# Stair-climbing robotic power wheelchair

**Who and why**
- For adults who cannot walk, and whose power chair stops at a kerb or doorstep or leans on a side slope.
- The first users are riders in a rehabilitation laboratory's field trials.

**What it must do**
- Carry a rider of 113 kg.
- Climb a single step of 203 mm with the rider aboard. Whole flights are a later goal.
- Keep the seat level on slopes of 8°, along or across.
- Drive at 6 km/h on the flat, and up short ramps of 10°.
- Tilt the seat back to 30° and open the backrest to 115°, for pressure relief.
- Let the rider push up from one armrest with half their weight.
- Last a day: 12 km on the flat and eight hours switched on.
- With no power, let a helper lower the chair and push it.

**Limits**
- Pass an 800 mm clear doorway.
- At most 1,600 mm long in the driving position, for a van's wheelchair bay.
- At most 200 kg empty, for the van's lift.
- Used indoors and on wet pavements, in light rain.

**Must fit**
- 24 V supply, a standard wheelchair joystick, and a charger that plugs into it.
- The laboratory's four USB sensors: three bars 124, 108 and 99 mm wide, and a round scanner 61 mm across. They look ahead.
- A 7 inch display that the rider can see.

**Volume, cost and maker**
- Three chairs a year.
- Parts and outside work under $35,000 a chair.
- Built by a university machine and welding shop with two machinists. There is no money for moulds or dies.

## Design

**Getting 313 kg onto a step**

I size for the limits: 200 kg of chair and 113 kg of rider make 313 kg, or 3.07 kN. The step decides the layout. Tracks would bridge it, but on 0.8 m of contact with a friction of 0.7 they ask 0.7 × 3,070 × 0.8 / 4 = 430 N m to turn on the spot. At a track width of 0.63 m that is 680 N a side. A wheelchair gearmotor with a peak of 110 N m on a 178 mm wheel gives 620 N. So I stay with wheels.

A wheel of 178 mm radius cannot roll up 203 mm, so it has to be lifted. The wheels come up in turn, in pairs or singly, while the others carry the chair. That takes two drive wheels in the middle, two small wheels in front and two behind, all on powered arms.

A fixed drive axle fails here. To lift the front wheels, the centre of mass must lie behind the drive axle; to lift the rear ones, it must lie ahead. I therefore put each drive arm on a carriage with 380 mm of stroke. Fully back, the axle is 95 mm behind the laden centre of mass. Fully forward, it is at most 245 mm ahead, because the bought units on the carriages, 33 kg, draw the centre some 40 mm forward with them. The stroke also carries a lifted drive wheel forward onto the step.

From the low driving stance, the drive arms reach 180 mm down and 40 mm up, the rear arms 179 and 39, and the front arm 182 and 50. With the frame raised, the front wheels reach 179 + 50 = 229 mm and the drive wheels 219 mm. The rear wheels come up last, and their whole travel is 218 mm.

**Width, from the batteries outward**

The day's use sets the batteries. Rolling at 2 % asks 61 N, so 12 km take about 205 W h at the wheel, or 340 from the batteries at 60 % efficiency. Computer, display and sensors take perhaps 55 W for eight hours, 440 W h. Two 12 V, 55 Ah blocks hold 1,320 W h. Each is 229 mm wide; with play and stops that makes 270 mm, inside a frame 274 mm clear and 290 mm over its walls.

Outside it come the guides, the carriage plate to 180 mm from the middle, the arm, and the tyre from 277 to 353 mm. The gearmotors sit inboard of the tyres, because outboard they would cost doorway width.

**The carriages**

Each runs on a size 15 profile rail, with a second slide below that floats up and down, so the rail alone sets the height. The frame is 6061 plate, laser-cut and TIG-welded. Castings would need patterns that three chairs a year never repay. Welding pulls the plates, so the guides' seats are milled 1 mm deep afterwards.

A 6 N m worm gearmotor turns a pinion of 17 mm pitch radius: 6 / 0.017 = 353 N. On a 10° slope the weight asks 3,070 × sin 10° / 2 = 267 N a side. The worm holds without power, and its 35 N m clutch slips at about 2 kN when a kerb strikes. At 45 rpm the full stroke takes five seconds.

**Arms and lifts**

Half the weight on a drive wheel, 1.54 kN at 270 mm, asks 415 N m. A 5 kN lift has a lever of 135 mm there and gives 675. Fully lowered it gives 470 against about 285.

The arm turns on two 6205 bearings, 75 mm apart on a 25 mm steel stud. The wheel's load acts 121 mm outboard of the hub's inner end and the lift's 3.1 kN acts 25 mm outboard, at right angles to it. Together they give the stud 201 N m there, or 131 MPa, a fifth of the 650 at which quenched and tempered 42CrMo4 yields. Fatigue at its sharp shoulder, with kerb strikes, has still to be worked out. Twin 6 mm S355 plates form the arm, since at equal thickness steel is three times as stiff as aluminium.

With the drive wheels up and the carriages back, the front pair carries about 47 % of the weight, 1.44 kN, and the rear pair 1.63 kN. The rear arms ask about 205 N m each at most, and their 3.5 kN lifts give 350 at least. The front arm is closer: fully raised it asks 287 N m of the 308 available. With the carriages forward the front pair carries at least 1.55 kN, and the arm asks 309: missed. The front lift needs more than 5 kN, sized from the centre of mass at every carriage position.

I weigh screw actuators against electro-hydraulic ones for the lifts. A self-locking screw does not spring, and without power it has to be cranked down. The hydraulic lifts take a small accumulator as suspension and have a manual lowering valve for the brief's no-power case. The seat needs neither, so it gets three equal 4 kN screw actuators with hand-crank sockets.

The small wheels are omni wheels. A castor would need room to swivel, and the front wheels already lie under the rider's heels. The front pair shares a crossbar that rolls 15° each way, so one lift serves both.

**Driving**

The 350 W gearmotors turn at 107 rpm: 2.0 m/s. A 10° ramp asks 47 N m a wheel, plus 5 for rolling. The motors are good for about 27 continuously and 110 at peak, so steep ramps are short duty.

**Seat and armrests**

The tilt actuator works on about 120 mm, for 475 N m; the rider's 1,110 N about 110 mm ahead of the pivot asks 122. Recline is tighter: 68 kg of upper body at 0.4 m, plus the back itself, asks about 280 N m when fully laid back, against 315.

Half the rider's weight at an armrest's tip, 555 N at 382 mm, puts 5.6 kN on a stop pin 38 mm from the axle. A parallelogram keeps the armrests at their angle to the seat in recline, so the joystick stays level with the hand. The sensors and the display stand on one printed bracket above the joystick.

**Making and buying**

The cost aim and the ban on moulds settle most processes. Most flat pieces are laser-cut, with fits drilled and reamed in jigs. Brackets with depth are milled, studs and bushes turned, and sensor housings printed. The front cover is vacuum-formed over a simple raised tool, and the pads are routed foam. Motors, brakes, lifts, wheels, power module and joystick are bought.

**Leads, assembly and service**

An energy chain of 55 mm bend radius takes five leads to each carriage. The motor's supply runs in two single 7 mm cores, so the bend is 7.9 diameters. The leads to the mast hang in a bight, so that the armrest can rise.

The frame is welded and milled first. Then come most of the electronics, the carriages, the arms with their wheels, the computer, the deck, the batteries and the front lift, and last the seat. The electronics hang or stand in a well under a gasketed lid and unscrew from above. Changing batteries is slower: the seat tilts back, the left carriage runs back and the front lift is unpinned.

**Against the brief**

- Step of 203 mm: met in travel, with 16 mm to spare at the drive wheels and 15 at the rear ones; to be tested with a dummy. Flights are not claimed.
- Payload: missed at the front lift, which must be stronger; the drive and rear lifts hold it at both ends of travel; structure to be tested.
- Level seat at 8°: met in travel; the control is to be tested. Front to rear axle asks 155 mm of 221 along the slope, and the drive track 89 mm of 220 across.
- Speed: met, 2.0 m/s against 1.7. Ramp: met in torque; motor heat to be tested.
- Tilt and recline: met in angle, 35° against 30° and 130° against 115°; the recline force, with 11 % in hand on an estimated body, is to be tested.
- Armrest push: to be tested.
- Day's range: about 780 of 1,320 W h, before the brakes' current; to be tested.
- No power: missed, as lowering isn't yet safe for the feet; the effort to push the chair through its drive gears is to be tested. Valves lower a raised frame, and hand levers free all four brakes. The helper closes the valves at driving height, because farther down the front wheels could reach the footplates. Feet must not depend on that: the front arm needs a stop that works without power and keeps its wheels off the footplates while the leg rest is down. Where it sits, and how much of the front springing it costs, has still to be worked out. The carriages stay where they are.
- Doorway: met, 708 mm over the wheel caps and about 720 with the display.
- Length: met, about 1,410 mm.
- Mass: the assemblies add up to about 180 kg. That is inside 200, and to be weighed.
- Rain: missed. The battery bay is open and drained. But the sensor node and both sonar boards lie bare on the front arm, and the display housing has open vents: all need covers, and then a spray test.
- Supply, joystick, charger, sensors and display: met.
- Cost: not costed; bought units and outside work have to be priced before release. Laser-cut plate, bought drives and the absence of hard tooling serve it.

The weak spots are my own trades. At full crossbar roll the front wheels come within about 20 mm of the footplates, so each footplate has a heel guard, and interlocks tie front arm, seat tilt and leg rest together. The hand cranks know no interlock, so a label at their sockets must give the order: leg rest up before the seat goes forward, and seat back before the leg rest comes down. With the rear wheels lifted, the chair tips back beyond about 2 m/s². The motors' peak gives 2 × 620 / 313 = 4 m/s², so in that state the controller holds each drive wheel to 28 N m, which gives 2 × 28 / 0.178 / 313 = 1 m/s². It lifts the rear wheels only with seat and back no farther back than for driving, and keeps them so until the wheels are down; a dead stop in reverse is to be tested with a dummy. Several sockets in the well are alike, and a swapped lead could move the wrong lift under a rider. So the leads need labels, and the plugs coding pins that let each fit its own socket only.

To the buyer: the model that follows doesn't yet have the front arm's stop, the stronger front lift, the labels, the coded plugs or the rain covers. No rider should board before they are fitted and have been tried with a dummy, together with the controller's limits.

design.py (build123d, millimetres) builds the pieces and their assembly, and ends with product, the parts list, where each made piece names the folder of its shop programs. Its other words: bodies: what moves as one, the first standing still; joins: how the copies of a body hold; joints: a tree, each at 0 in the pose drawn; stops: copies that meet at the end of a range; loops: pins that close a linkage; couples: gears, screws, belts and cables; rolls: how it runs on the floor; cables: drawn only; order: each copy with the way it comes from, and how far; show: about six seconds of the product at work; along: threaded on before the wire is fixed; carries: the load of its use; yearly: how many are made in a year; spec: the ratings, loads, sizes and flows of such a product; drives: what moves each axis; tools: tool points with their payload; tolerances: datums, sizes and fits that matter, by piece. Part 1 of 6:

FILE: design.py
"""A six-wheeled robotic power wheelchair that levels its seat and climbs a 203 mm step.

x runs to the rider's left, y rearward, z up; the origin lies on the floor under the drive axle.
Pairs such as (270, 195) are (y, z) in the side view.
"""

import math
from contextlib import contextmanager
from functools import cache
from itertools import pairwise

from build123d import *


X, Y, Z = Vector(1, 0, 0), Vector(0, 1, 0), Vector(0, 0, 1)
SIDES = {"right": -1, "left": 1}


def polar(radius, angle, centre=(0, 0)):
    return (centre[0] + radius * math.cos(math.radians(angle)), centre[1] + radius * math.sin(math.radians(angle)))


def ring_of(radius, count, start=0, centre=(0, 0)):
    return [polar(radius, start + 360 * k / count, centre) for k in range(count)]


def grid(xs, ys):
    return [(x, y) for x in xs for y in ys]


def plus(a, b):
    return (a[0] + b[0], a[1] + b[1])


def less(a, b):
    return (a[0] - b[0], a[1] - b[1])


def seen(frame, point):
    """A (y, z) of a turned frame, in the frame that it stands in."""
    p = (frame * Pos(0, *point)).position
    return (p.Y, p.Z)


# ---- Fits and fasteners
CLEAR = {3: 3.4, 4: 4.5, 5: 5.5, 6: 6.6, 8: 9, 10: 11}
PITCH = {3: 0.5, 4: 0.7, 5: 0.8, 6: 1, 8: 1.25, 10: 1.5, 12: 1.75}
LEAD_IN = 0.5
RUN = 0.04  # play of a shaft in an H7 bore
PRESS, RING_PRESS = 0.05, 0.0005  # interference of a bush or sleeve, and of a bearing in its N7 seat for each mm across
# A bush closes a little as it goes in, and the fitter runs the reamer through it again
PIN = 12  # ISO 7379 shoulder screws are the pins of levers and actuators
FORK_GAP, FORK_PLATE, EYE, EYE_R = 18, 6, 17.5, 14
FORK = FORK_GAP + 2 * FORK_PLATE
BUSH_D = 16
LUG_HEIGHT, LUG_BASE = 32, 60
SPIGOT = 14  # studs stand in reamed holes
STOP_PIN, DOWEL = 12, 6  # an h8 pin set in retaining compound, and an m6 dowel that is pressed in
TAB, TAB_PLAY = 20, 0.2  # tabs in laser-cut slots place the plates of a hinge for welding
CARRIAGE_LEADS = {"lift": 6, "brake": 5, "plus": 7, "minus": 7, "angle": 3}  # chain-grade; plus and minus are single cores of 6 mm2
CLAMPS = {"Drive": tuple(CARRIAGE_LEADS.values())[::-1], "Mast": (5, 4, 4, 3)}  # the leads that each kind of cable clamp grips
CLAMP_HALF, CLAMP_LENGTH, CLAMP_SCREWS = 8, 12, {"Drive": grid((-24, 24), (0,)), "Mast": grid((-18, 18), (0,))}

# ---- Frame
HALF, PLATE, SKIN = 145, 8, 6
INSIDE = HALF - PLATE
FRONT, FRONT_T, REAR, TAIL = -55, 10, 524, 645
BOTTOM, TOP, CHIN_Z, FLOOR_FRONT = 50, 317, 68, -22
FLOOR = BOTTOM + SKIN
WINDOW = (-120, 100, 272)  # the front plate's opening: from x, to x, sill
LEDGE_W, LEDGE_H, LEDGE_Y = 16, 20, (90, REAR - PLATE)
LEDGE_X = INSIDE - LEDGE_W / 2
BULKHEAD_Y, BULKHEAD_T = 296, 5  # it shuts the electronics off from the open battery bay
BATTERY_DRAINS, BAY_DRAINS, DRAIN_D = grid((-126, 126), (-6, 280)), grid((-100, 100), (490,)), 14
GUSSET, GUSSET_Z = (55, 110), 286
DECK_FRONT, DECK_STEP, DECK = 238, (32, 212), TOP + PLATE
DECK_WING = (121, 166, 98)  # a shelf on which each energy chain slides: from x, to x, from y
DECK_SCREWS, DECK_BEAM = (110, 252, 290, 375, 440, 502), (50, 25)
LID_Y, LID_OPENING, LID_LAP, LID_T, GASKET_T = 452, (200, 108), 12, 3, 2  # over fuses and modules
LID_SCREWS = grid((-106, 106), (-48, 48)) + grid((0,), (-60, 60))
TOWER_X, TOWER_TOP, TOWER_BACK, TOWER_FOOT = 55, 435, 818, 105  # it leans back, out of the way of the reclined back
TOWER_CAP_LENGTH, TOWER_BACK_HEIGHT = 50, 55
GROMMETS = {  # split rubber strips: middle, plate, and the leads side by side
    "Deck": ((0, 340), PLATE, (5, 4, 4, 3, 6, 6, 6, 6, 3)),
    "Chain": ((0, 0), PLATE, tuple(CARRIAGE_LEADS.values())),
    "Tower": ((0, 152), PLATE, (6, 4, 4, 6)),
    "Bulkhead": ((-88, 279), BULKHEAD_T, (5, 3, 10, 10, 3)),
}
GROMMET_HALF, GROMMET_WEB, GROMMET_PROUD = 11, 6, {PLATE: 2, BULKHEAD_T: 1.5}
CHAIN_WAYS = [Pos(s * 75, 338) * Rot(0, 0, 90) for s in SIDES.values()]  # in the deck, inboard of each seat post
POST_X, POST_Z, POST_FOOT = -103, 224, (50, 45)

# ---- Carriages
STROKE = 380  # it brings the drive axle 95 behind the laden centre of mass, and with its rear wheels lifted the chair tips only beyond 2 m/s2
GUIDE_SEAT = 1  # both guides lie on seats that are milled after welding
GUIDE_X = HALF - GUIDE_SEAT
CARRIAGE_X, CARRIAGE_T = GUIDE_X + 24, 12
CARRIAGE_OUT = CARRIAGE_X + CARRIAGE_T
SLIDE_Y, SLIDE_LENGTH, SLIDE_Z, SLIDE_HEIGHT = -6, 545, 92, 82
SLIDE_SCREWS = [(25 + 120 * k, SLIDE_Z + 20) for k in range(5)]
RUNNER_LENGTH, RUNNER_Z, RUNNER_FLOAT = 150, 154, 0.6  # the runner floats up and down, so that the rail alone sets the height
SLIDE_END, RUNNER_SPARE = SLIDE_Y + SLIDE_LENGTH, 7  # so much track is left behind the runner at full stroke
RUNNER_Y = SLIDE_END - RUNNER_SPARE - STROKE - RUNNER_LENGTH
RUNNER_SCREWS = [(RUNNER_Y + 15 + 60 * k, RUNNER_Z) for k in range(3)]
RAIL_Y, RAIL_LENGTH, RAIL_Z, RAIL_W, RAIL_PLAY = 2, 630, 292, 15, 0.05  # size 15 profile rail in a groove
RAIL_SCREWS = [(RAIL_Y + 15 + 60 * k, RAIL_Z) for k in range(11)]
BLOCKS, BLOCK_SCREWS = (40, 215), grid((-15, 15), (-19, 19))
MODULE, TEETH, PINION_WIDTH, PINION_X, BACKLASH = 2, 17, 13, HALF + 4, 0.15
PINION = (393, 246)
RACK_Y, RACK_LENGTH, RACK_W, RACK_H = -6, 420, 16, 20
RACK_Z = PINION[1] - MODULE * TEETH / 2 + MODULE - RACK_H
RACK_SCREWS, RACK_DOWELS = [(y, RACK_Z + 7) for y in (30, 165, 330, 385)], [(y, RACK_Z + 7) for y in (60, 358)]
WORM_SHAFT, KEY, KEYWAY, WORM_PILOT, WORM_SCREWS = 14, 5, 9.3, 20, ring_of(25.5, 3, -90)
BUFFER_D, GUARD_SCREWS = 16, grid((-38, 38), (0,))
BUFFER_BORE, BUFFER_MOUTH, BUFFER_PLAY, BUFFER_BEHIND = 8.1, 9, 0.2, 15  # the rear buffer's screw stands behind the slide's end, clear of its seat
BUFFER_FOOT, BUFFER_NOSE_W, BUFFER_NOSE_R = 6.5, 30.6, 2  # its nose lies in the slide's track
BUFFERS = [(RACK_Y - BUFFER_D / 2, RACK_Z + 7), (SLIDE_END + BUFFER_BEHIND, RUNNER_Z)]  # the rack meets the first, the runner the second
HOME, HOME_SCREWS, HOME_FACE = (-14, 291), [(0, -17), (0, 17)], 20  # the switch reaches 6 mm, and looks at the carriage plate across 3
HOME_PLAY = 0.2  # for the glue on each side of the switch
CARRIAGE_CLAMP = (369, 250)
CARRIAGE_TOP = RAIL_Z + 28
CHAIN_X, CHAIN_W, CHAIN_H, CHAIN_R = 159, 44, 19, 55  # an energy chain takes the leads to each carriage, round 7.9 diameters of the thickest
CHAIN_BEND, CHAIN_MOVING, CHAIN_TAB, CHAIN_POST_T = 110, 150, 3, 10
CHAIN_FIXED, CHAIN_Z = CHAIN_BEND + STROKE / 2, DECK + 0.5 + CHAIN_H / 2  # the lower run goes with the carriage, the upper one is fixed
CHAIN_SEAT = CHAIN_Z + 2 * CHAIN_R - CHAIN_H / 2
CHAIN_HEAD, CHAIN_FOOT = grid((-12, 12), (CHAIN_FIXED + 7,)), grid((CARRIAGE_X + CARRIAGE_T / 2 - CHAIN_X,), (CHAIN_MOVING + 7, CHAIN_MOVING + 21))

# ---- Drive arms and wheels
TYRE_R, TYRE_W, TRACK, RIM_R, TREAD, TREAD_PITCHES, CROWN = 178, 76, 315, 102, 5, 36, 48
AXLE, ARM_PIVOT = (0, TYRE_R), (270, 195)
ARM_X, HORN, LIFT_ANCHOR = 219, (20, 346), (310, 328)
ARM_SPRING, CARRIAGE_SPRING = (75, 268), (318, 292)
ARM_HUB_D, HUB_IN, ARM_HUB_LENGTH, ARM_COLLAR_D, HUB_SCREWS = 62, 194, 90, 94, ring_of(39, 6, 0)
STUD_FLANGE, STUD_FLANGE_T, STUD_SCREWS = 78, 12, ring_of(29, 6, 0, ARM_PIVOT)
LIFT_SPIGOT, LIFT_COLLAR, LIFT_SCREWS = 16, 46, ring_of(17, 4, 0, LIFT_ANCHOR)
ARM_BEARING = (25, 52, 15, 33.6)  # 6205: bore, outside, width, inner ring
GEARBOX_W, GEARBOX_X, GEARBOX_TOP = 62, 222, 62
MOTOR_OUT, MOTOR_DROP, MOTOR_R = 11, 64, 40
SADDLE_Y, SADDLE_LENGTH, SADDLE_W, SADDLE_BASE, SADDLE_H = 30, 70, 60, 8, 40
SADDLE_Z = TYRE_R + GEARBOX_TOP
SADDLE_SCREWS = grid((-22, 22), (-22, 22))
SADDLE_BOLTS, ARM_TIE = [(17, 266), (52, 266)], (20, 296)
ARM_WEB, WEB_LENGTH, WEB_W = Pos(152, 236) * Rot(0, 0, -24), 152, 35  # a bar between the plates takes the wheel's twist
WEB_HOLES = grid((-64, 64), (-10, 10))
WEB_SCREWS = [tuple((ARM_WEB * Pos(*p)).position)[:2] for p in WEB_HOLES]
SENSOR_SCREWS = [(39, 290), (39, 306)]
HUB_X, HUB_FACE, WHEEL_BOLTS = TRACK, 8, ring_of(38, 5, 90)

# ---- Front arm
FRONT_PIVOT, ROCKER_PIVOT = (-90, 58), (-90, 272)
CRANK, ROCKER_HORN, ROCKER_TIE = (-70, 22), polar(80, 68), (-8, 45)
LINK_X, LINK_T, CLEVIS_GAP = 44, 12, 13
CLEVIS_W, CLEVIS_H, CLEVIS_BASE, CLEVIS_R, CLEVIS_SINK_D, CLEVIS_SINK = 64, 72, 8, 13, 11, 4
CLEVIS_SCREWS, PAD_SCREWS = grid((-22, 22), (25, 51)), grid((-13, 13), (43,))
GUARD_X, GUARD_W, GUARD_Z = 78, 12, (84, 116)
BAR_X, BAR_T, BAR_W, SLEEVE_D = 24, 8, 28, 18
FRONT_ANCHOR = (278, DECK + LUG_HEIGHT)
OMNI_R, OMNI_W, OMNI_X, ROLLERS, ROLLER_R, ROLLER_LENGTH = 76, 40, 180, 11, 9, 27
OMNI_BEARING = (12, 28, 8, 17.1)  # 6001: bore, outside, width, inner ring
FRONT_AXLE, CROSS_PITCH, ROLL = (-300, OMNI_R), 20, 15
CROSS_HALF, CROSS_H, CROSS_T, CROSS_AHEAD, WING_T, WING_BACK, WING_SEAT = 148, 34, 22, 42, 20, 14, 19
CROSS_WINDOWS = [(25, 1), (39, -1), (56, 1), (72, -1), (92, 1), (109, -1), (127, 1)]  # x, and which way it is widest
CROSS_WINDOW_DEPTH, CROSS_BOSS = 15, 4  # the windows leave a web, and the bar is thickest round its pivot
ROLL_D, ROLL_SPIGOT, ROLL_SEAT, ROLL_COLLAR, ROLL_BUSH_D = 20, 16, 12, 4, 26
ROLL_FACE = CROSS_T + CROSS_BOSS - CROSS_AHEAD
HEAD_HALF, HEAD_FRONT, HEAD_BACK = LINK_X - LINK_T / 2, ROLL_FACE + ROLL_COLLAR + 1, 40
ROLL_STOP_HALF, ROLL_STOP_T = 40, 10
HEAD_TOP = CROSS_H / 2 / math.cos(math.radians(ROLL)) + ROLL_STOP_HALF * math.tan(math.radians(ROLL))
HEAD_SCREWS, STOP_SCREWS = [(0, 4), (26, 4)], grid((-24, 24), (-1,))
SONAR_X = 76

# ---- Rear arms
REAR_PIVOT, REAR_AXLE, REAR_X = (555, 134), (800, OMNI_R), 96
REAR_EYE, REAR_SPRING = (142, -35), (72, -12)  # from the pivot
TOWER_ANCHOR, TOWER_SPRING = (793, 410), (694, 356)
BRAKE_D, BRAKE_LENGTH, BRAKE_SCREWS, OMNI_BOLTS = 94, 32, ring_of(35, 3, 0), ring_of(24, 3, 30)
RELEASE_ANGLE, RELEASE_REACH = 60, 105  # each brake's hand lever points up and back
REAR_SLEEVE_D, TOWER_SHAFT = 22, 16
SPRING_SPACER, SPRING_EYE, SPRING_PIN, PIN_SEAT = 6.5, 5, 12, 3  # the 8 mm shoulder screws stand on heavy washers

# ---- Actuators and gas springs: closed length between pins, stroke
LIFT, FRONT_LIFT, REAR_LIFT, SEAT_RAM, GAS = (268, 112), (312, 112), (302, 155), (230, 75), (225, 90)
ACCUMULATOR_D, ACCUMULATOR_LENGTH, PORT, PORT_DEPTH = 38, 55, 10, 8  # the lifts' springs

# ---- Seat: y runs back from the rails' front ends, z up from their tops
SEAT_AT, SEAT_TILT = (-85, 547), 10
SEAT_HALF, SEAT_RAIL_W, SEAT_RAIL_H, SEAT_RAIL_LENGTH = 225, 25, 45, 480
PAN_T, PAN_FRONT, PAN_BACK = 5, 5, 505
PAN_SCREWS = [35 + 125 * k for k in range(4)]
BEAM, BEAM_WALL, BEAM_HALF, BEAM_Y = 35, 3, 198, 22.5
SPAR_X, POST_T, BRACE_Y = 110, 15, 239.5
POST_TABS, SPAR_TABS, SPAR_WINDOW = (-40, 40), (110, 470), (466, 496, -27, -12)
TILT_PIVOT, BACK_PIVOT, KNEE = (425, -25), (545, 40), (-52, -91)
KNEE_GAP, KNEE_T = 60, 10
TILT_X, TILT_EYE, TILT_ANCHOR = 62, (130, -LUG_HEIGHT), (247, DECK + LUG_HEIGHT)
RECLINE_ANCHOR, RECLINE_EYE = (275, -LUG_HEIGHT), (28, -80)
LEG_ANCHOR = (207, -LUG_HEIGHT)
PAN_CLAMP, BACK_CLAMP, HANGER_CLAMP = (-58, 440), (-190, 78), (-326, 38)
FASCIA_SHEET, FASCIA_T, FASCIA_HALF, FASCIA_WING, FASCIA_CHIN, FASCIA_DRAFT = 4, 2.65, 196, -25, -70, 4
FASCIA_FLAT, FASCIA_NOSE, FASCIA_GAP, FASCIA_SCREWS = 28, 54, 0.5, grid((-176, 176), (-12,))
CLOTH = 1
CUSHION_HALF, CUSHION_FRONT, CUSHION_BACK, CUSHION_H, CUSHION_R, CUSHION_EDGE = 229, -42, 485, 86, 26, 20
WELT_W = 3
BELT_Y, BELT_W, BELT_T, ANCHOR_T, ANCHOR_SLOT = 444, 38, 1.5, 4, (-13, -8)
JACK = (236, -28, -2)
BELT_SCREWS, ANCHOR_X = grid((BELT_Y - 13, BELT_Y + 13), (-22.5,)), SEAT_HALF + PIN_SEAT

# ---- Back: from its hinge, z up the back
BACK_RECLINE, BACK_FACE, BACK_T, BACK_BOTTOM, BACK_TOP, BACK_HALF, BACK_SLAB = 5, 30, 4, 44, 560, 230, 78
BACK_TUBE, BACK_TUBE_D, BACK_TUBE_WALL = (38, 18), 40, 5
RIBS, RIB_PITCH, RIB_FIRST, RIB_VALLEY, RIB_RISE, BACK_CURVE = 9, 61.5, 73, -24, 8.5, 1300
BACK_SEAM = 40
BOLSTER, BOLSTER_TOP, BOLSTER_R, BOLSTER_ARCH, BOLSTER_SEAT = (230, 262), 116, 112, 175, 42
ARMREST_PIVOT, ARMREST_PITCH, ARMREST_UP, ARMREST_X = (65, 128), 2, 80, 296
# The back's shell bolts on in four places, for a seat depth of 563 down to 488
SHELL_BOLTS, SHELL_STEP, SHELL_PLACES, SHELL_RIB_T = [(46, 180), (46, 375)], 25, 4, 6
# A parallelogram on each side keeps the armrests, and the joystick with them, at their angle to the seat as the back reclines
LEVEL_CRANK, LEVEL_X, AXLE_BUSH_D, AXLE_FLATS = (48, -51), SPAR_X - FORK / 2 - FORK_GAP / 2 - 1.75, 38, 24
AXLE_BUSH = 2 * (SPAR_X - LEVEL_X - FORK / 2 - 0.25)
LEVEL_PIN, AXLE_AT = plus(BACK_PIVOT, LEVEL_CRANK), seen(Pos(0, *BACK_PIVOT) * Rot(-BACK_RECLINE, 0, 0), ARMREST_PIVOT)
AXLE_BAR_D, ARMREST_T, STRUT_T, ARMREST_BLOCK, THRUST = 32, 10, 8, 20, 1.5
AXLE_BAR_HALF = ARMREST_X - ARMREST_BLOCK / 2 - ARMREST_T - THRUST - 0.25
ARMREST_STOP_R, ARMREST_STOP_ANGLE, ARMREST_STOP_T, ARMREST_SOCKET = 38, 105, 20, 20  # stop and slot lie above the axle, so that the drive lifts pass under the reclined back
ARMREST_BOLTS, BLOCK_TOP_SCREWS = [(-118, 51), (-82, 51)], (-134, -100)
ARM_RAIL_Z, ARM_RAIL_W, ARM_RAIL_H, ARM_RAIL_SLOT, ARM_RAIL_Y = 64, 40, 16, 4, (-376, -68)
ARM_PAD_Y, ARM_PAD_LENGTH, ARM_PAD_W, ARM_PAD_H, ARM_BASE_T = -225, 314, 90, 16, 12
ARM_PAD_R, ARM_PAD_EDGE, ARM_BASE_BEVEL = 30, 11, 7
ARM_BASE_SCREWS, HANGER_SCREWS = (-345, -170), (-310, -250)

# ---- Leg rest: from the knee, z up the column
LEG_ANGLE, COLUMN_W, COLUMN_D, COLUMN_WALL, COLUMN_R, COLUMN_Z = 16, 55, 35, 3, 4, (-292, -137)
KNEE_TOP, KNEE_STEP, KNEE_SPIGOT, KNEE_PLAY = 15, (42, 31, 4), 20, 0.3
LEG_EYE = (COLUMN_D / 2 + LUG_HEIGHT, -23)  # high enough to clear the front lift with the seat tilted forward
LEG_BAR, LEG_BAR_Z, CALF_T = 30, (-304, -45), 5
LEG_BAR_X, LEG_BAR_Y = (COLUMN_W + LEG_BAR) / 2, (COLUMN_D - LEG_BAR) / 2
CLAMP_Z, CLAMP_W, CLAMP_H, CLAMP_T, CLAMP_BAND, CLAMP_BOLT_X = -105, 116, 68, 5, 2, 20
CALF, CALF_W, CALF_H, CALF_THICK, CALF_R, CALF_EDGE = (135, -70), 150, 150, 32, 40, 13
ANKLE, FOOT_UP, FOOT_STOP_R, FOOT_BRACKET_T = (LEG_BAR_Y, -288), 60, 32, 30
FOOT_SET = {"right": 0, "left": 3}  # how far each footplate is raised from its stop
FOOT_PITCH, FOOT_TOP, FOOT_T, FOOT_SKIN, FOOT_BEVEL, HEEL_Y = 1, 6, 16, 4, 7, -36
WAVE_GAP, ANKLE_D, ANKLE_PIN = 0.75, 16, 40  # a wave washer presses in this gap on each side of the bracket
FOOT_X = COLUMN_W / 2 + LEG_BAR + WAVE_GAP
ANKLE_SOCKETS = [ANKLE[1] + FOOT_STOP_R * k for k in range(5)]  # a footplate's pin and its stop take two neighbours, which sets the leg's length over 96
LEG_BOLTS = (-60, -125)  # each bar is bolted to the knee block
FOOT_SCREWS, FOOT_FINGER = grid((FOOT_X + 9,), (-60, -86)), -102  # 21 from the bracket's outer edge, over which the plate pries
LEG_CLEAR, TILT_CLEAR = 30, 5  # degrees that keep the heels off the front wheels
HEEL_X, HEEL_W, HEEL_H, HEEL_T, HEEL_RIBS = 125, 46, 40, 5, (-18, 0, 18)
HEEL_SCREWS = grid((-12, 12), (HEEL_Y - 12,))

# ---- Mast: from its ball joint, z up the joystick module, y toward the rider
BALL, BALL_THREAD, MAST_YAW, MAST_ROLL, MAST_PITCH = (-270, -547, 10), 10, 9, 4, 26
BALL_D, BALL_SCREW = 25, (20.5, 5)
MAST_FOOT, MAST_FOOT_SIZE, HANGER_T = (-281, -516, -7), (56, 92, 35), 12
MAST_FOOT_SCREWS, STOP_BUTTON, PANEL = (-545, -500), (-271, -489), 6
CONDUIT, CONDUIT_D, CONDUIT_WALL, CONDUIT_LENGTH, CONDUIT_SCREWS = (-400, -6), 20, 2, 150, [(-400, 10), (-400, -22)]
STICK_W, STICK_D, STICK_Z = 70, 36, (20, 190)
CAMERA_FACE, CAMERA_PLATE = -26, 8
CAMERAS = {"Depth camera": (189, 124, 29, 26, 95), "Tracking camera": (217, 108, 24.5, 12.5, 50), "Narrow camera": (242, 99, 23, 20, 45)}  # z, width, height, depth, screw pitch
SCANNER = (286, 61, 26, 40)  # z, diameter, depth, screw pitch
CAMERA_LEADS = {"Depth camera": 200, "Tracking camera": 217, "Narrow camera": 242, "Scanner": 286}  # heights at which the plugs pass into the display
USB_PLUG, USB_TONGUE, USB_WINDOW = (12, 6.5, 14), (8.3, 2.5, 6.5), (14, 9)  # USB type C
CHEEK_SCREWS, DISPLAY_MOUNTS = [(0, 158), (0, 178)], grid((-40, 40), (228, 266))
DISPLAY, DISPLAY_W, DISPLAY_H, DISPLAY_D, DISPLAY_WALL = (-17, 259), 200, 132, 38, 3
DISPLAY_SCREWS, FAN, DISPLAY_PORT = grid((-92, 92), (-58, 58)), (-62, -12), (DISPLAY_W / 2 - 4, -7, 12)

# ---- Batteries and electronics
BATTERY, BATTERY_Y, MAT_T, ROD_X = (229, 138, 208), (33, 189), 8, 60  # group 22NF
BATTERY_PLAY = (6.5, 2)  # to the stops, across and along: makers' cases differ by a few millimetres
STAY_LENGTH, STAY_W, STAY_H, STOP_H, ROD_LENGTH = 160, 14, MAT_T, 30, 232  # the stay lies flush with the mat
BATTERY_MID, BATTERY_TOP = sum(BATTERY_Y) / 2, FLOOR + MAT_T + BATTERY[2]
# The electronics hang on the walls of an open well under the lid, with their sockets toward it
WALL_X, WALL_Z = (-80, -2, 76), (195, 140, 85)
WALLS = {"rear": (REAR - PLATE, -1, PLATE), "bulkhead": (BULKHEAD_Y + BULKHEAD_T, 1, BULKHEAD_T)}  # y of the inner face, the way it looks, thickness
MODULES = {  # width, height, depth, pitch of the two screws, places (x, z), wall
    "Motor driver": (58, 50, 22, 66, [(WALL_X[column], WALL_Z[row]) for column, row in ((0, 1), (1, 2), (2, 1), (0, 0), (1, 0))], "rear"),
    "Converter": (58, 50, 22, 66, [(WALL_X[0], WALL_Z[2])], "rear"),
    "Battery guard": (58, 50, 22, 66, [(WALL_X[2], WALL_Z[2])], "rear"),
    "Power module": (104, 160, 42, 114, [(0, 170)], "bulkhead"),
}
BOARD, BOARD_AT, BOARD_SCREWS, STANDOFF = (116, 84, 1.6), (78, 250), grid((-54, 54), (-38, 38)), 10
BOARD_POSTS = [plus(BOARD_AT, (-y, x)) for x, y in BOARD_SCREWS]  # it stands on end on the rear plate, right under the lid
SOCKETS = {  # on the board
    "supply": (-47, 12), "stop": (47, 23), "inhibit": (48, 12), "coil": (48, 0), "right brake": (48, -12), "left brake": (48, -23),
    "computer": (34, 33), "inertial unit": (17, -33), "sensor node": (35, -33),
    **{f"driver {k + 1}": (15 * k - 41, 33) for k in range(5)},
    **{f"{side} {sensor}": (14 * k + 7 * s - 34, -33) for k, sensor in ((0, "home"), (2, "angle")) for side, s in SIDES.items()},
}
COMPUTER, COMPUTER_AT, INERTIAL, IMU_AT, CONTACTOR_AT = (112, 62, 100, 124), (0, 378), (38, 36, 18, 48), (50, 442), (-36, 440)  # on the floor
FLANGE, FUSE_X, FUSE_PITCH, FUSE_FLANGE = 2, 88, 38, 3
CONTACTOR_PITCH, CONTACTOR_STUDS = 68, grid((-13, 13), (0,))
COMPUTER_SCREWS, IMU_SCREWS, CONTACTOR_SCREWS = [[plus(at, (s * pitch / 2, 0)) for s in (-1, 1)] for at, pitch in ((COMPUTER_AT, COMPUTER[3]), (IMU_AT, INERTIAL[3]), (CONTACTOR_AT, CONTACTOR_PITCH))]
FUSE_BLOCK, FUSE_BLOCK_AT, BREAKER_Z, BREAKER_STUD = (76, 60, 26, 84), (-73, 280), 285, 13  # on the rear plate
FUSE_BLOCK_SCREWS = [plus(FUSE_BLOCK_AT, (s * FUSE_BLOCK[3] / 2, 0)) for s in (-1, 1)]
BREAKER_SCREWS = [(s * 32, BREAKER_Z - s * 16) for s in (-1, 1)]

CROSS = Pos(0, *FRONT_AXLE) * Rot(CROSS_PITCH, 0, 0)
SEAT = Pos(0, *SEAT_AT) * Rot(-SEAT_TILT, 0, 0)
TILT_AT = seen(SEAT, TILT_PIVOT)
BACK = SEAT * Pos(0, *BACK_PIVOT) * Rot(-BACK_RECLINE, 0, 0)
ARMREST = BACK * Pos(0, *ARMREST_PIVOT) * Rot(ARMREST_PITCH, 0, 0)
LEG = SEAT * Pos(0, *KNEE) * Rot(-LEG_ANGLE, 0, 0)
MAST = Pos((ARMREST * Pos(BALL)).position) * Rot(0, 0, MAST_YAW) * Rot(0, MAST_ROLL, 0) * Rot(MAST_PITCH, 0, 0)


# ======== Outlines and features that many pieces share

def rounded(*corners):
    """A face through corners (x, y) or (x, y, radius)."""
    points, cuts = [Vector(*c[:2]) for c in corners], []
    for k, corner in enumerate(corners):
        p, r = points[k], corner[2] if len(corner) > 2 else 0
        a, b = (points[k - 1] - p).normalized(), (points[(k + 1) % len(points)] - p).normalized()
        half = math.acos(a.dot(b)) / 2
        cuts.append((p + a * (r / math.tan(half)), p + (a + b).normalized() * (r / math.sin(half) - r), p + b * (r / math.tan(half))) if r else (p,))
    return joined(cuts)


def mirrored(*half):
    """The same from the corners of its +x half."""
    return rounded(*half, *[(-x, *rest) for x, *rest in half[::-1]])


def shrunk(face, inset):
    return Face(face.outer_wire().offset_2d(-inset)) if inset else face


def wrapped(*circles):
    """A face whose outline runs anticlockwise round circles (x, y, radius): 0 is a corner, a negative radius a hollow."""
    normals, cuts = [], []
    for a, b in zip(circles, circles[1:] + circles[:1]):
        normals.append(math.degrees(math.atan2(b[1] - a[1], b[0] - a[0]) - math.acos((a[2] - b[2]) / math.dist(a[:2], b[:2]))))
    for k, (x, y, r) in enumerate(circles):
        turn = (normals[k] - normals[k - 1]) % 360 - (360 if r < 0 else 0)
        cuts.append([Vector(*polar(r, normals[k - 1] + turn * f, (x, y))) for f in ((0, 0.5, 1) if r else (0,))])
    return joined(cuts)


def joined(cuts):
    """Arcs of three points and single corners, joined by straight lines into a face that looks up."""
    edges = []
    for cut, following in zip(cuts, cuts[1:] + cuts[:1]):
        if len(cut) == 3:
            edges.append(Edge.make_three_point_arc(*cut))
        if (cut[-1] - following[0]).length > 1e-6:
            edges.append(Edge.make_line(cut[-1], following[0]))
    face = Face(Wire(edges))
    return face if face.normal_at().Z > 0 else -face


def oblong(x0, x1, y0, y1, r=0):
    return rounded((x0, y0, r), (x1, y0, r), (x1, y1, r), (x0, y1, r))


def stop_slot(radius, start, swing, pin=STOP_PIN):
    """The arc in which a stop pin runs; its ends meet the pin after the given swing."""
    play = 0.3
    spare, w = math.degrees(play / radius), pin / 2 + play
    a, b = start + spare, start + swing - spare
    arc = lambda r, *angles: [Vector(*polar(r, t)) for t in angles]
    cap = lambda t, *turns: [Vector(*polar(w, t + u, polar(radius, t))) for u in turns]
    return joined([arc(radius + w, a, (a + b) / 2, b), cap(b, 0, 90, 180), arc(radius - w, b, (a + b) / 2, a), cap(a, 180, 270, 360)])


def abreast(sizes, gap):
    """Diameter and place of leads that lie side by side."""
    span = sum(sizes) + gap * (len(sizes) - 1)
    return [(d, sum(sizes[:k]) + gap * k + (d - span) / 2) for k, d in enumerate(sizes)]


def tab_slot(place, thickness):
    """For a tab that stands along y."""
    return Pos(place) * oblong(-(thickness + TAB_PLAY) / 2, (thickness + TAB_PLAY) / 2, -(TAB + TAB_PLAY) / 2, (TAB + TAB_PLAY) / 2)


def pad(face, start, end, plane=Plane.XY, mode=Mode.ADD):
    """Extrudes a face between two heights over a plane."""
    extrude(plane.offset(start) * face, end - start, dir=plane.z_dir, mode=mode)


def pocket(face, start, end, plane=Plane.XY):
    pad(face, start, end, plane, Mode.SUBTRACT)


def block(x0, x1, y0, y1, z0, z1, r=0, mode=Mode.ADD):
    pad(oblong(x0, x1, y0, y1, r), z0, z1, mode=mode)


def holes(d, *points):
    """Through holes along z."""
    with Locations(*points):
        Hole(d / 2)


def boss(d, length, way, *starts, mode=Mode.ADD):
    with Locations(*[Plane(Vector(p), z_dir=way).location for p in starts]):
        Cylinder(d / 2, length, align=(Align.CENTER, Align.CENTER, Align.MIN), mode=mode)


def bores(d, depth, way, *starts):
    boss(d, depth, way, *starts, mode=Mode.SUBTRACT)


def funnels(mouth, d, way, *starts):
    with Locations(*[Plane(Vector(p), z_dir=way).location for p in starts]):
        Cone(mouth / 2, d / 2, (mouth - d) / 2, align=(Align.CENTER, Align.CENTER, Align.MIN), mode=Mode.SUBTRACT)


def countersinks(size, way, *starts):
    """90 degree seats for ISO 10642 heads."""
    funnels(2.24 * size, CLEAR[size], way, *starts)


def reamed(d, length, *starts, way=Z):
    """H7 holes right through, with a lead-in at both mouths."""
    bores(d, length, way, *starts)
    funnels(d + 2 * LEAD_IN, d, way, *starts)
    funnels(d + 2 * LEAD_IN, d, -way, *[Vector(p) + way * length for p in starts])


def turn(*corners, mode=Mode.ADD):
    """Revolves a half section about z: corners (diameter, z) or (diameter, z, chamfer)."""
    points, outline = [Vector(c[0] / 2, c[1]) for c in corners], []
    for k, corner in enumerate(corners):
        p = points[k]
        outline += [p + (q - p).normalized() * corner[2] for q in (points[k - 1], points[(k + 1) % len(points)])] if len(corner) > 2 else [p]
    revolve(Plane.XZ * joined([(p,) for p in outline]), Axis.Z, mode=mode)


def rim_of(faces):
    """The edges round a patch of faces."""
    edges = [edge for face in faces for edge in face.edges()]
    return [edge for edge in edges if sum(edge.is_same(other) for other in edges) == 1]


def tapped(size, depth, way, *starts):
    """The threads of a bought unit's holes."""
    return [{"male": False, "d": size, "pitch": PITCH[size], "from": list(p), "to": list(Vector(p) + way * depth)} for p in starts]


def at_height(points, z):
    return [(x, y, z) for x, y in points]


SIDE_VIEW = Plane.YZ  # sketch in (y, z), extrude along +x
FRONT_VIEW = Plane.XZ  # sketch in (x, z), extrude along -y


# ======== Frame: TIG-welded aluminium plate

def side_plate(s):
    """Its outer face is the upper one on the left, the lower one on the right."""
    with BuildPart() as plate:
        nose, seat = FRONT + FRONT_T, PLATE - GUIDE_SEAT if s > 0 else 0
        pad(rounded((nose, CHIN_Z - SKIN), (FLOOR_FRONT - 2, BOTTOM), (REAR, BOTTOM, 20), (590, 120, 30), (TAIL, 270, 30), (TAIL, TOP, 20), (nose, TOP)), 0, PLATE)
        pocket(oblong(RAIL_Y - 6, TAIL + 10, RAIL_Z - RAIL_W / 2 - RAIL_PLAY, RAIL_Z + RAIL_W / 2, 6), seat, seat + GUIDE_SEAT)  # the wheel pushes the rail up, and it is set against this groove's upper edge
        pocket(oblong(SLIDE_Y - 6, SLIDE_Y + SLIDE_LENGTH + 6, SLIDE_Z - 0.5, SLIDE_Z + SLIDE_HEIGHT + 0.5, 6), seat, seat + GUIDE_SEAT)
        holes(4, *RAIL_SCREWS, *[plus(HOME, p) for p in HOME_SCREWS], *[plus(PINION, p) for p in GUARD_SCREWS])
        holes(6, *SLIDE_SCREWS, *BUFFERS)
        holes(CLEAR[6], *[plus(PINION, p) for p in WORM_SCREWS])
        reamed(WORM_PILOT, PLATE, PINION)
        reamed(PIN, PLATE, REAR_PIVOT)
    return plate.part


def make_side_plate():
    return side_plate(1)


def make_side_plate_right():
    return side_plate(-1)


def make_tail_gusset():
    """Backs the rail's rear end."""
    with BuildPart() as plate:
        w, length = GUSSET
        pad(rounded((0, 0), (w, 0), (w, 10, 10), (10, length, 10), (0, length)), 0, SKIN)
    return plate.part


def clevis_places():
    """The four clevis brackets on the front plate; the upper pair hangs upside down."""
    return [Location(Plane((s * LINK_X, FRONT, pivot[1]), x_dir=X * up, z_dir=-Y)) for pivot, up in ((FRONT_PIVOT, 1), (ROCKER_PIVOT, -1)) for s in (-1, 1)]


def make_front_plate():
    with BuildPart() as plate:
        x0, x1, sill = WINDOW
        pad(rounded((-HALF, CHIN_Z), (HALF, CHIN_Z), (HALF, TOP), (x1, TOP, 3), (x1, sill, 20), (x0, sill, 20), (x0, TOP, 3), (-HALF, TOP)), 0, FRONT_T)
        bolts = [(place * Pos(*p)).position for place in clevis_places() for p in CLEVIS_SCREWS]
        holes(6, *[(p.X, p.Z) for p in bolts])
        holes(CLEAR[4], *grid((GUARD_X + GUARD_W / 2,), GUARD_Z))
    return plate.part


def grommet_holes(kind):
    return abreast(GROMMETS[kind][2], GROMMET_WEB)


def grommet_outline(kind):
    d, x = grommet_holes(kind)[-1]
    half = x + d / 2 + GROMMET_WEB + 2
    return oblong(-half, half, -GROMMET_HALF, GROMMET_HALF, 5)


def cable_way(kind):
    return Pos(GROMMETS[kind][0]) * grommet_outline(kind)


def grommet(kind):
    """One half: two close round the leads, once the plugs are through, and fill the plate's opening."""
    with BuildPart() as strip:
        t = GROMMETS[kind][1]
        half = t / 2 + GROMMET_PROUD[t]
        pad(grommet_outline(kind), -half, half)
        block(-HALF, HALF, -GROMMET_HALF, 0, -half, half, mode=Mode.SUBTRACT)
        for d, x in grommet_holes(kind):
            holes(d, (x, 0))
    return strip.part


def make_deck_grommet():
    return grommet("Deck")


def make_chain_grommet():
    return grommet("Chain")


def make_tower_grommet():
    return grommet("Tower")


def make_bulkhead_grommet():
    return grommet("Bulkhead")


def module_screws(wall):
    return [(x + s * pitch / 2, z) for *_, pitch, places, on in MODULES.values() if on == wall for x, z in places for s in (-1, 1)]


def make_rear_plate():
    with BuildPart() as plate:
        block(-INSIDE, INSIDE, BOTTOM, TOP, 0, PLATE)
        pocket(cable_way("Tower"), 0, PLATE)
        pocket(oblong(-12, 12, BREAKER_Z - 24, BREAKER_Z + 24, 8), 0, PLATE)  # the breaker's studs lie inside
        holes(5, *BREAKER_SCREWS)
        holes(4, *FUSE_BLOCK_SCREWS, *module_screws("rear"))
        holes(3, *BOARD_POSTS)
    return plate.part


def make_bulkhead():
    with BuildPart() as plate:
        ledge = INSIDE - LEDGE_W
        pad(mirrored((INSIDE, FLOOR), (INSIDE, TOP - LEDGE_H), (ledge, TOP - LEDGE_H), (ledge, TOP)), 0, BULKHEAD_T)
        pocket(cable_way("Bulkhead"), 0, BULKHEAD_T)
        holes(4, *module_screws("bulkhead"))
    return plate.part


def make_floor_plate():
    with BuildPart() as plate:
        block(-INSIDE, INSIDE, FLOOR_FRONT, REAR - PLATE, 0, SKIN)
        holes(DRAIN_D, *BATTERY_DRAINS, *grid((-STAY_LENGTH / 2 - DRAIN_D, STAY_LENGTH / 2 + DRAIN_D), (BATTERY_MID,)))
        holes(CLEAR[6], *BAY_DRAINS)
        holes(5, *COMPUTER_SCREWS, *CONTACTOR_SCREWS)
        holes(4, *IMU_SCREWS)
    return plate.part


CHIN = less((FLOOR_FRONT, FLOOR), (FRONT + FRONT_T, CHIN_Z))


def make_chin_plate():
    with BuildPart() as plate:
        block(-INSIDE, INSIDE, 0, math.hypot(*CHIN), 0, SKIN)
    return plate.part


def make_ledge():
    with BuildPart() as bar:
        block(-LEDGE_W / 2, LEDGE_W / 2, *LEDGE_Y, -LEDGE_H, 0)
        holes(6, *grid((0,), DECK_SCREWS))
    return bar.part


# The tower, the deck and the seat posts

def make_tower_plate():
    with BuildPart() as plate:
        shoulder, heel = TOWER_BACK - TOWER_CAP_LENGTH - 8, TOWER_TOP - SKIN - TOWER_BACK_HEIGHT
        pad(rounded((REAR, TOWER_FOOT), (585, TOWER_FOOT, 20), (TOWER_BACK, heel - 8, 8), (TOWER_BACK, TOWER_TOP, 3), (shoulder, TOWER_TOP, 8), (640, TOP, 40), (REAR, TOP)), 0, PLATE)
        pocket(rounded((552, 168, 12), (594, 168, 12), (692, 286, 12), (552, 286, 12)), 0, PLATE)
        reamed(PIN, PLATE, REAR_PIVOT)
        reamed(TOWER_SHAFT, PLATE, TOWER_ANCHOR)
        holes(6, TOWER_SPRING)
    return plate.part


def make_tower_cap():
    with BuildPart() as plate:
        block(-TOWER_X, TOWER_X, -TOWER_CAP_LENGTH, 0, 0, SKIN)
    return plate.part


def make_tower_back():
    with BuildPart() as plate:
        top = TOWER_TOP - SKIN
        block(-TOWER_X, TOWER_X, top - TOWER_BACK_HEIGHT, top, 0, SKIN)
    return plate.part


def make_post_foot():
    with BuildPart() as plate:
        block(-POST_FOOT[0] / 2, POST_FOOT[0] / 2, 0, POST_FOOT[1], 0, PLATE, 4)
    return plate.part


def make_cable_post():
    """The upright on the front plate to which the leads are tied."""
    with BuildPart() as plate:
        pad(rounded((0, 4), (0, 140, 3), (-16, 140, 6), (-26, 40, 20), (-16, 4, 4)), 0, LINK_T)
    return plate.part

def make_deck():
    with BuildPart() as plate:
        (x, y), (x0, x1, y0) = DECK_STEP, DECK_WING
        wing = lambda s, root: [(s * x0, root, 6), (s * x0, y0, 4), (s * x1, y0, 4), (s * x1, REAR - 2, 6)]
        pad(rounded((x, DECK_FRONT, 12), (x, y, 6), *wing(1, y), *wing(-1, DECK_FRONT)[::-1]), 0, PLATE)
        for way in (cable_way("Deck"), *[place * cable_way("Chain") for place in CHAIN_WAYS]):
            pocket(way, 0, PLATE)
        pocket(Pos(0, LID_Y) * lid_outline(0), 0, PLATE)
        for place in grid((-SPAR_X, SPAR_X), [TILT_AT[0] + y for y in POST_TABS]):
            pocket(tab_slot(place, POST_T), 0, PLATE)
        holes(CLEAR[6], *grid((-LEDGE_X, LEDGE_X), DECK_SCREWS))
        holes(4, *[plus((0, LID_Y), p) for p in LID_SCREWS])
    return plate.part


def lid_outline(lap):
    w, length = LID_OPENING[0] / 2 + lap, LID_OPENING[1] / 2 + lap
    return oblong(-w, w, -length, length, 8 + lap)


def make_lid():
    with BuildPart() as plate:
        pad(lid_outline(LID_LAP), 0, LID_T)
        holes(CLEAR[4], *LID_SCREWS)
    return plate.part


def make_lid_gasket():
    """As it lies when the lid is screwed down."""
    with BuildPart() as gasket:
        pad(lid_outline(LID_LAP), 0, GASKET_T)
        pocket(lid_outline(0), 0, GASKET_T)
        holes(CLEAR[4], *LID_SCREWS)
    return gasket.part


def box_tube(width, height, half):
    """Lies along x."""
    for inset, mode in ((0, Mode.ADD), (BEAM_WALL, Mode.SUBTRACT)):
        pad(oblong(inset - width / 2, width / 2 - inset, inset - height / 2, height / 2 - inset), -half, half, SIDE_VIEW, mode)


def make_deck_beam():
    """Under the lugs of the front lift and the tilt actuator."""
    with BuildPart() as beam:
        box_tube(*DECK_BEAM, INSIDE - LEDGE_W - 1)
    return beam.part


def clamp_grooves(kind):
    return abreast(CLAMPS[kind], 2)


def cable_clamp(kind):
    """One half: two lie face to face round leads that run along y."""
    with BuildPart() as half:
        w = CLAMP_SCREWS[kind][1][0] + 5
        block(-w, w, -CLAMP_LENGTH / 2, CLAMP_LENGTH / 2, 0, CLAMP_HALF, 3)
        for d, x in clamp_grooves(kind):
            bores(d, CLAMP_LENGTH, Y, (x, -CLAMP_LENGTH / 2, CLAMP_HALF))
        holes(CLEAR[4], *CLAMP_SCREWS[kind])
    return half.part


def make_drive_cable_clamp():
    return cable_clamp("Drive")


def make_mast_cable_clamp():
    return cable_clamp("Mast")


def make_seat_post():
    with BuildPart() as plate:
        foot = DECK - TILT_AT[1]
        pad(wrapped((-55, foot, 0), (55, foot, 0), (0, 0, 18)), 0, POST_T)
        for y in POST_TABS:
            block(y - TAB / 2, y + TAB / 2, foot - PLATE + 0.5, foot, 0, POST_T)
        pocket(rounded((-34, foot + 10, 6), (34, foot + 10, 6), (0, -25, 8)), 0, POST_T)  # the leads to the energy chain pass here
        reamed(BUSH_D, POST_T, (0, 0))
    return plate.part


def make_chain_post():
    """Stands inboard of the chain's lower run, and reaches out under the fixed end of the upper one."""
    with BuildPart() as plate:
        inner, outer, knee = CHAIN_X - CHAIN_W / 2 - 2, CHAIN_X + CHAIN_W / 2, CHAIN_SEAT - 36
        pad(rounded((inner - 12, DECK), (inner, DECK), (inner, knee, 15), (outer, CHAIN_SEAT - 14, 3), (outer, CHAIN_SEAT), (inner - 4, CHAIN_SEAT, 3), (inner - 12, knee, 20)), 0, CHAIN_POST_T)
        bores(4, 12, -Y, *[(CHAIN_X + x, CHAIN_SEAT, CHAIN_POST_T / 2) for x, _ in CHAIN_HEAD])
    return plate.part


def make_lug():
    """Welded in pairs to the deck, where an actuator is pinned."""
    with BuildPart() as plate:
        pad(wrapped((-LUG_BASE / 2, -LUG_HEIGHT, 0), (LUG_BASE / 2, -LUG_HEIGHT, 0), (0, 0, EYE_R)), 0, FORK_PLATE)
        reamed(PIN, FORK_PLATE, (0, 0))
    return plate.part


# ======== Turned pieces that several joints share

def tube(outside, bore, length, edge=LEAD_IN):
    with BuildPart() as ring:
        turn((bore, 0, 0.3), (outside, 0, edge), (outside, length, edge), (bore, length, 0.3))
    return ring.part


def stud(spigot, plate, collar, reach, nose, journal, length, thread):
    """A spigot in the plate under z = 0, a collar, a nose for the inner ring, a journal. Both ends are tapped, or only the journal's if the spigot is pressed in."""
    with BuildPart() as shaft:
        foot, end, step = 0.5 - plate, reach + length, [(nose, reach - 1), (nose, reach)] if nose else []
        turn((0, foot), (spigot, foot, LEAD_IN), (spigot, 0), (collar, 0, LEAD_IN), (collar, reach - bool(nose), LEAD_IN), *step, (journal, reach), (journal, end, LEAD_IN), (0, end))
        if spigot != SPIGOT + PRESS:
            bores(thread, 2.5 * thread, Z, (0, 0, foot))
        bores(thread, 2.5 * thread, -Z, (0, 0, end))
    return shaft.part


def make_pivot_bush():
    return tube(BUSH_D + PRESS, PIN, EYE)


def make_floating_bush():
    """The second bush of a hinge with two forks: it leaves the welded fork 1.5 mm each way."""
    return tube(BUSH_D + PRESS, PIN, POST_T)


def make_link_bush():
    return tube(BUSH_D + PRESS, PIN, CLEVIS_GAP - 0.5)


def make_spring_spacer():
    return tube(14, 8.2, SPRING_SPACER)


def make_omni_spacer():
    return tube(16, OMNI_BEARING[0] + 0.2, OMNI_W - 2 * OMNI_BEARING[2])


# ======== Carriage

def carriage_plate(s):
    """Its inner face, in which the studs' screws are sunk, is the lower one on the left, the upper one on the right."""
    with BuildPart() as plate:
        top, bottom, (y, z) = CARRIAGE_TOP, RUNNER_Z - 16, LIFT_ANCHOR
        pad(rounded((2, bottom, 8), (298, bottom, 30), (340, 205, 20), (400, 205, 8), (400, 267, 8), (y + 36, 267, 12), (y + 28, z + 28, 24), (y - 28, z + 28, 24), (y - 40, top, 15), (-30, top, 14)), 0, CARRIAGE_T)
        pocket(oblong(62, 205, 172, 204, 10), 0, CARRIAGE_T)
        pocket(oblong(78, 182, 234, 298, 12), 0, CARRIAGE_T)
        holes(CLEAR[5], *[plus((y, RAIL_Z), p) for y in BLOCKS for p in BLOCK_SCREWS])
        holes(CLEAR[6], *RUNNER_SCREWS, *RACK_SCREWS)
        bores(4, 14, -Y, *[(along, top, CARRIAGE_T / 2) for _, along in CHAIN_FOOT])
        holes(CLEAR[8], *STUD_SCREWS)
        holes(CLEAR[6], *LIFT_SCREWS)
        reamed(DOWEL, CARRIAGE_T, *RACK_DOWELS)
        reamed(ARM_BEARING[0], CARRIAGE_T, ARM_PIVOT)
        reamed(LIFT_SPIGOT, CARRIAGE_T, LIFT_ANCHOR)
        holes(6, CARRIAGE_SPRING)
        holes(4, *[plus(CARRIAGE_CLAMP, p) for p in CLAMP_SCREWS["Drive"]])
        for size, screws in ((8, STUD_SCREWS), (6, LIFT_SCREWS)):
            countersinks(size, Z * s, *at_height(screws, CARRIAGE_T * (s < 0)))
    return plate.part


def make_carriage_plate():
    return carriage_plate(1)


def make_carriage_plate_right():
    return carriage_plate(-1)


def rack_gaps():
    """The middles of the rack's gaps: one lies under the pinion's lowest tooth."""
    pitch = math.pi * MODULE
    first = (PINION[0] - RACK_Y) % pitch
    return [first + k * pitch for k in range(int((RACK_LENGTH - first - pitch / 2) / pitch) + 1)]


def make_rack():
    with BuildPart() as rack:
        block(0, RACK_LENGTH, 0, RACK_H, 0, RACK_W)
        line, half, lean = RACK_H - MODULE, (math.pi * MODULE / 2 + BACKLASH) / 2, math.tan(math.radians(20))
        flank = [(half - 1.25 * MODULE * lean, line - 1.25 * MODULE), (half + MODULE * lean, RACK_H)]
        gap = rounded(*flank, *[(-x, y) for x, y in flank[::-1]])
        extrude([Pos(x, 0) * gap for x in rack_gaps()], RACK_W, mode=Mode.SUBTRACT)
        holes(6, *[less(p, (RACK_Y, RACK_Z)) for p in RACK_SCREWS])
        reamed(DOWEL, RACK_W, *[less(p, (RACK_Y, RACK_Z)) for p in RACK_DOWELS])
    return rack.part


def make_pinion():
    pitch_r = MODULE * TEETH / 2
    base, root, tip = pitch_r * math.cos(math.radians(20)), pitch_r - 1.25 * MODULE, pitch_r + MODULE
    involute = lambda r: math.degrees(math.sqrt(r * r / base / base - 1) - math.acos(base / r))
    half = lambda r: 90 / TEETH - math.degrees(BACKLASH / 2 / pitch_r) + involute(pitch_r) - involute(r)
    with BuildPart() as gear:
        cuts = []
        for k in range(TEETH):
            flank = lambda way: [Vector(*polar(r, 360 * k / TEETH + way * half(r))) for r in (base, pitch_r + 0.3, tip)]
            foot = lambda way: (Vector(*polar(root, 360 * k / TEETH + way * (half(base) + 1))),)
            cuts += [foot(-1), flank(-1), flank(1)[::-1], foot(1)]
        pad(joined(cuts), 0, PINION_WIDTH)
        reamed(WORM_SHAFT, PINION_WIDTH, (0, 0))
        block(0, KEYWAY, -KEY / 2, KEY / 2, 0, PINION_WIDTH, mode=Mode.SUBTRACT)  # DIN 6885 keyway
    return gear.part


def make_carriage_buffer():
    return tube(BUFFER_D, BUFFER_BORE, SPRING_PIN - BUFFER_PLAY)


def make_runner_buffer():
    """Its nose, toward -x, stops the runner inside the slide's track, whose flanks keep it from turning"""
    with BuildPart() as buffer:
        top, r = SPRING_PIN - BUFFER_PLAY, BUFFER_NOSE_R
        root, tip, half = -BUFFER_BEHIND, r - BUFFER_BEHIND - RUNNER_SPARE, BUFFER_NOSE_W / 2 - r
        pad(wrapped((0, 0, BUFFER_D / 2), (root, half, r), (tip, half, r), (tip, -half, r), (root, -half, r)), BUFFER_FOOT, top)
        boss(BUFFER_D, BUFFER_FOOT, Z, (0, 0, 0))
        holes(BUFFER_BORE, (0, 0))
        for z, way in ((0, Z), (top, -Z)):
            funnels(BUFFER_MOUTH, BUFFER_BORE, way, (0, 0, z))
    return buffer.part


def make_pinion_guard():
    """A hood over the pinion, open toward the rack, with a hole on the pinion's axis."""
    with BuildPart() as guard:
        depth = PINION_X + PINION_WIDTH + 0.8 - HALF
        block(-44, 44, -7, 7, 0, 3, 5)
        block(-32, 32, -13, 21.8, 0, depth + 2, 2)
        block(-20.5, 20.5, -13, 19.8, 0, depth, mode=Mode.SUBTRACT)
        block(-30, 30, -13, 19.8, 0, 4, mode=Mode.SUBTRACT)  # for the heads of the motor's screws
        holes(19.5, (0, 0))
        holes(CLEAR[4], *GUARD_SCREWS)
    return guard.part


def make_switch_housing():
    """Holds the carriage's home switch at the front end of the rail."""
    with BuildPart() as housing:
        block(-10, 10, -24, 24, 0, HOME_FACE, 2)
        block(-10, 10, -10 - HOME_PLAY, 10 + HOME_PLAY, HOME_FACE - 9, HOME_FACE, mode=Mode.SUBTRACT)
        holes(CLEAR[4], *HOME_SCREWS)
        bores(8, HOME_FACE - 9, -Z, *at_height(HOME_SCREWS, HOME_FACE))
    return housing.part


# ======== Drive arm

def make_arm_stud():
    """Six screws clamp its flange to the carriage plate; they take the wheel's moment of 190 N m with 2.2 kN each."""
    with BuildPart() as shaft:
        d, reach = ARM_BEARING[0] - 0.02, HUB_IN - CARRIAGE_OUT
        foot, end, nose = 4 - CARRIAGE_T, reach + ARM_HUB_LENGTH - 0.3, ARM_BEARING[3] - 1
        turn((0, foot), (d, foot, LEAD_IN), (d, 0), (STUD_FLANGE, 0, LEAD_IN), (STUD_FLANGE, STUD_FLANGE_T, LEAD_IN), (nose, STUD_FLANGE_T), (nose, reach), (d, reach), (d, end, LEAD_IN), (0, end))
        bores(10, 25, -Z, (0, 0, end))
        holes(8, *[less(p, ARM_PIVOT) for p in STUD_SCREWS])
    return shaft.part


def make_lift_stud():
    """A cone on a wide flange carries the actuator's eye off the plate."""
    with BuildPart() as shaft:
        foot, reach, spigot, journal = 2 - CARRIAGE_T, ARM_X - FORK_GAP / 2 - CARRIAGE_OUT, LIFT_SPIGOT - 0.02, PIN - RUN
        turn((0, foot), (spigot, foot, LEAD_IN), (spigot, 0), (LIFT_COLLAR, 0, LEAD_IN), (LIFT_COLLAR, 8, LEAD_IN), (26, 8), (20, reach - 2), (20, reach), (journal, reach), (journal, reach + FORK_GAP, LEAD_IN), (0, reach + FORK_GAP))
        bores(6, 14, -Z, (0, 0, reach + FORK_GAP))
        holes(6, *[less(p, LIFT_ANCHOR) for p in LIFT_SCREWS])
    return shaft.part


def make_drive_arm_plate():
    with BuildPart() as plate:
        sole = SADDLE_Z + SADDLE_BASE
        outline = wrapped((*ARM_PIVOT, ARM_COLLAR_D / 2), (215, 348, -105), (80, 305, 20), (*HORN, 15), (10, sole + 8, 8), (66, sole - 30, -30))
        pad(Pos(-ARM_PIVOT[0], -ARM_PIVOT[1]) * outline, 0, FORK_PLATE)
        holes(ARM_HUB_D + 0.4, (0, 0))
        holes(CLEAR[6], *HUB_SCREWS, *[less(p, ARM_PIVOT) for p in WEB_SCREWS])
        holes(CLEAR[8], *[less(p, ARM_PIVOT) for p in (*SADDLE_BOLTS, ARM_TIE)])
        reamed(PIN, FORK_PLATE, less(HORN, ARM_PIVOT))
        holes(6, less(ARM_SPRING, ARM_PIVOT))
        holes(4, *[less(p, ARM_PIVOT) for p in SENSOR_SCREWS])
    return plate.part


def make_arm_web():
    with BuildPart() as bar:
        block(-WEB_LENGTH / 2, WEB_LENGTH / 2, -WEB_W / 2, WEB_W / 2, 0, FORK_GAP)
        holes(6, *WEB_HOLES)
    return bar.part


def make_arm_hub():
    """It reaches out toward the wheel, so that its bearings stand 75 apart."""
    with BuildPart() as hub:
        _, seat, width, _ = ARM_BEARING
        start, collar, bore = HUB_IN - ARM_X, FORK_GAP / 2, seat * (1 - RING_PRESS)
        half = lambda end, s: [(seat - 5, end - s * width), (bore, end - s * width), (bore, end, LEAD_IN), (ARM_HUB_D, end, LEAD_IN), (ARM_HUB_D, s * collar), (ARM_COLLAR_D, s * collar, LEAD_IN)]
        turn(*half(start + ARM_HUB_LENGTH, 1), *half(start, -1)[::-1])
        holes(6, *HUB_SCREWS)
    return hub.part
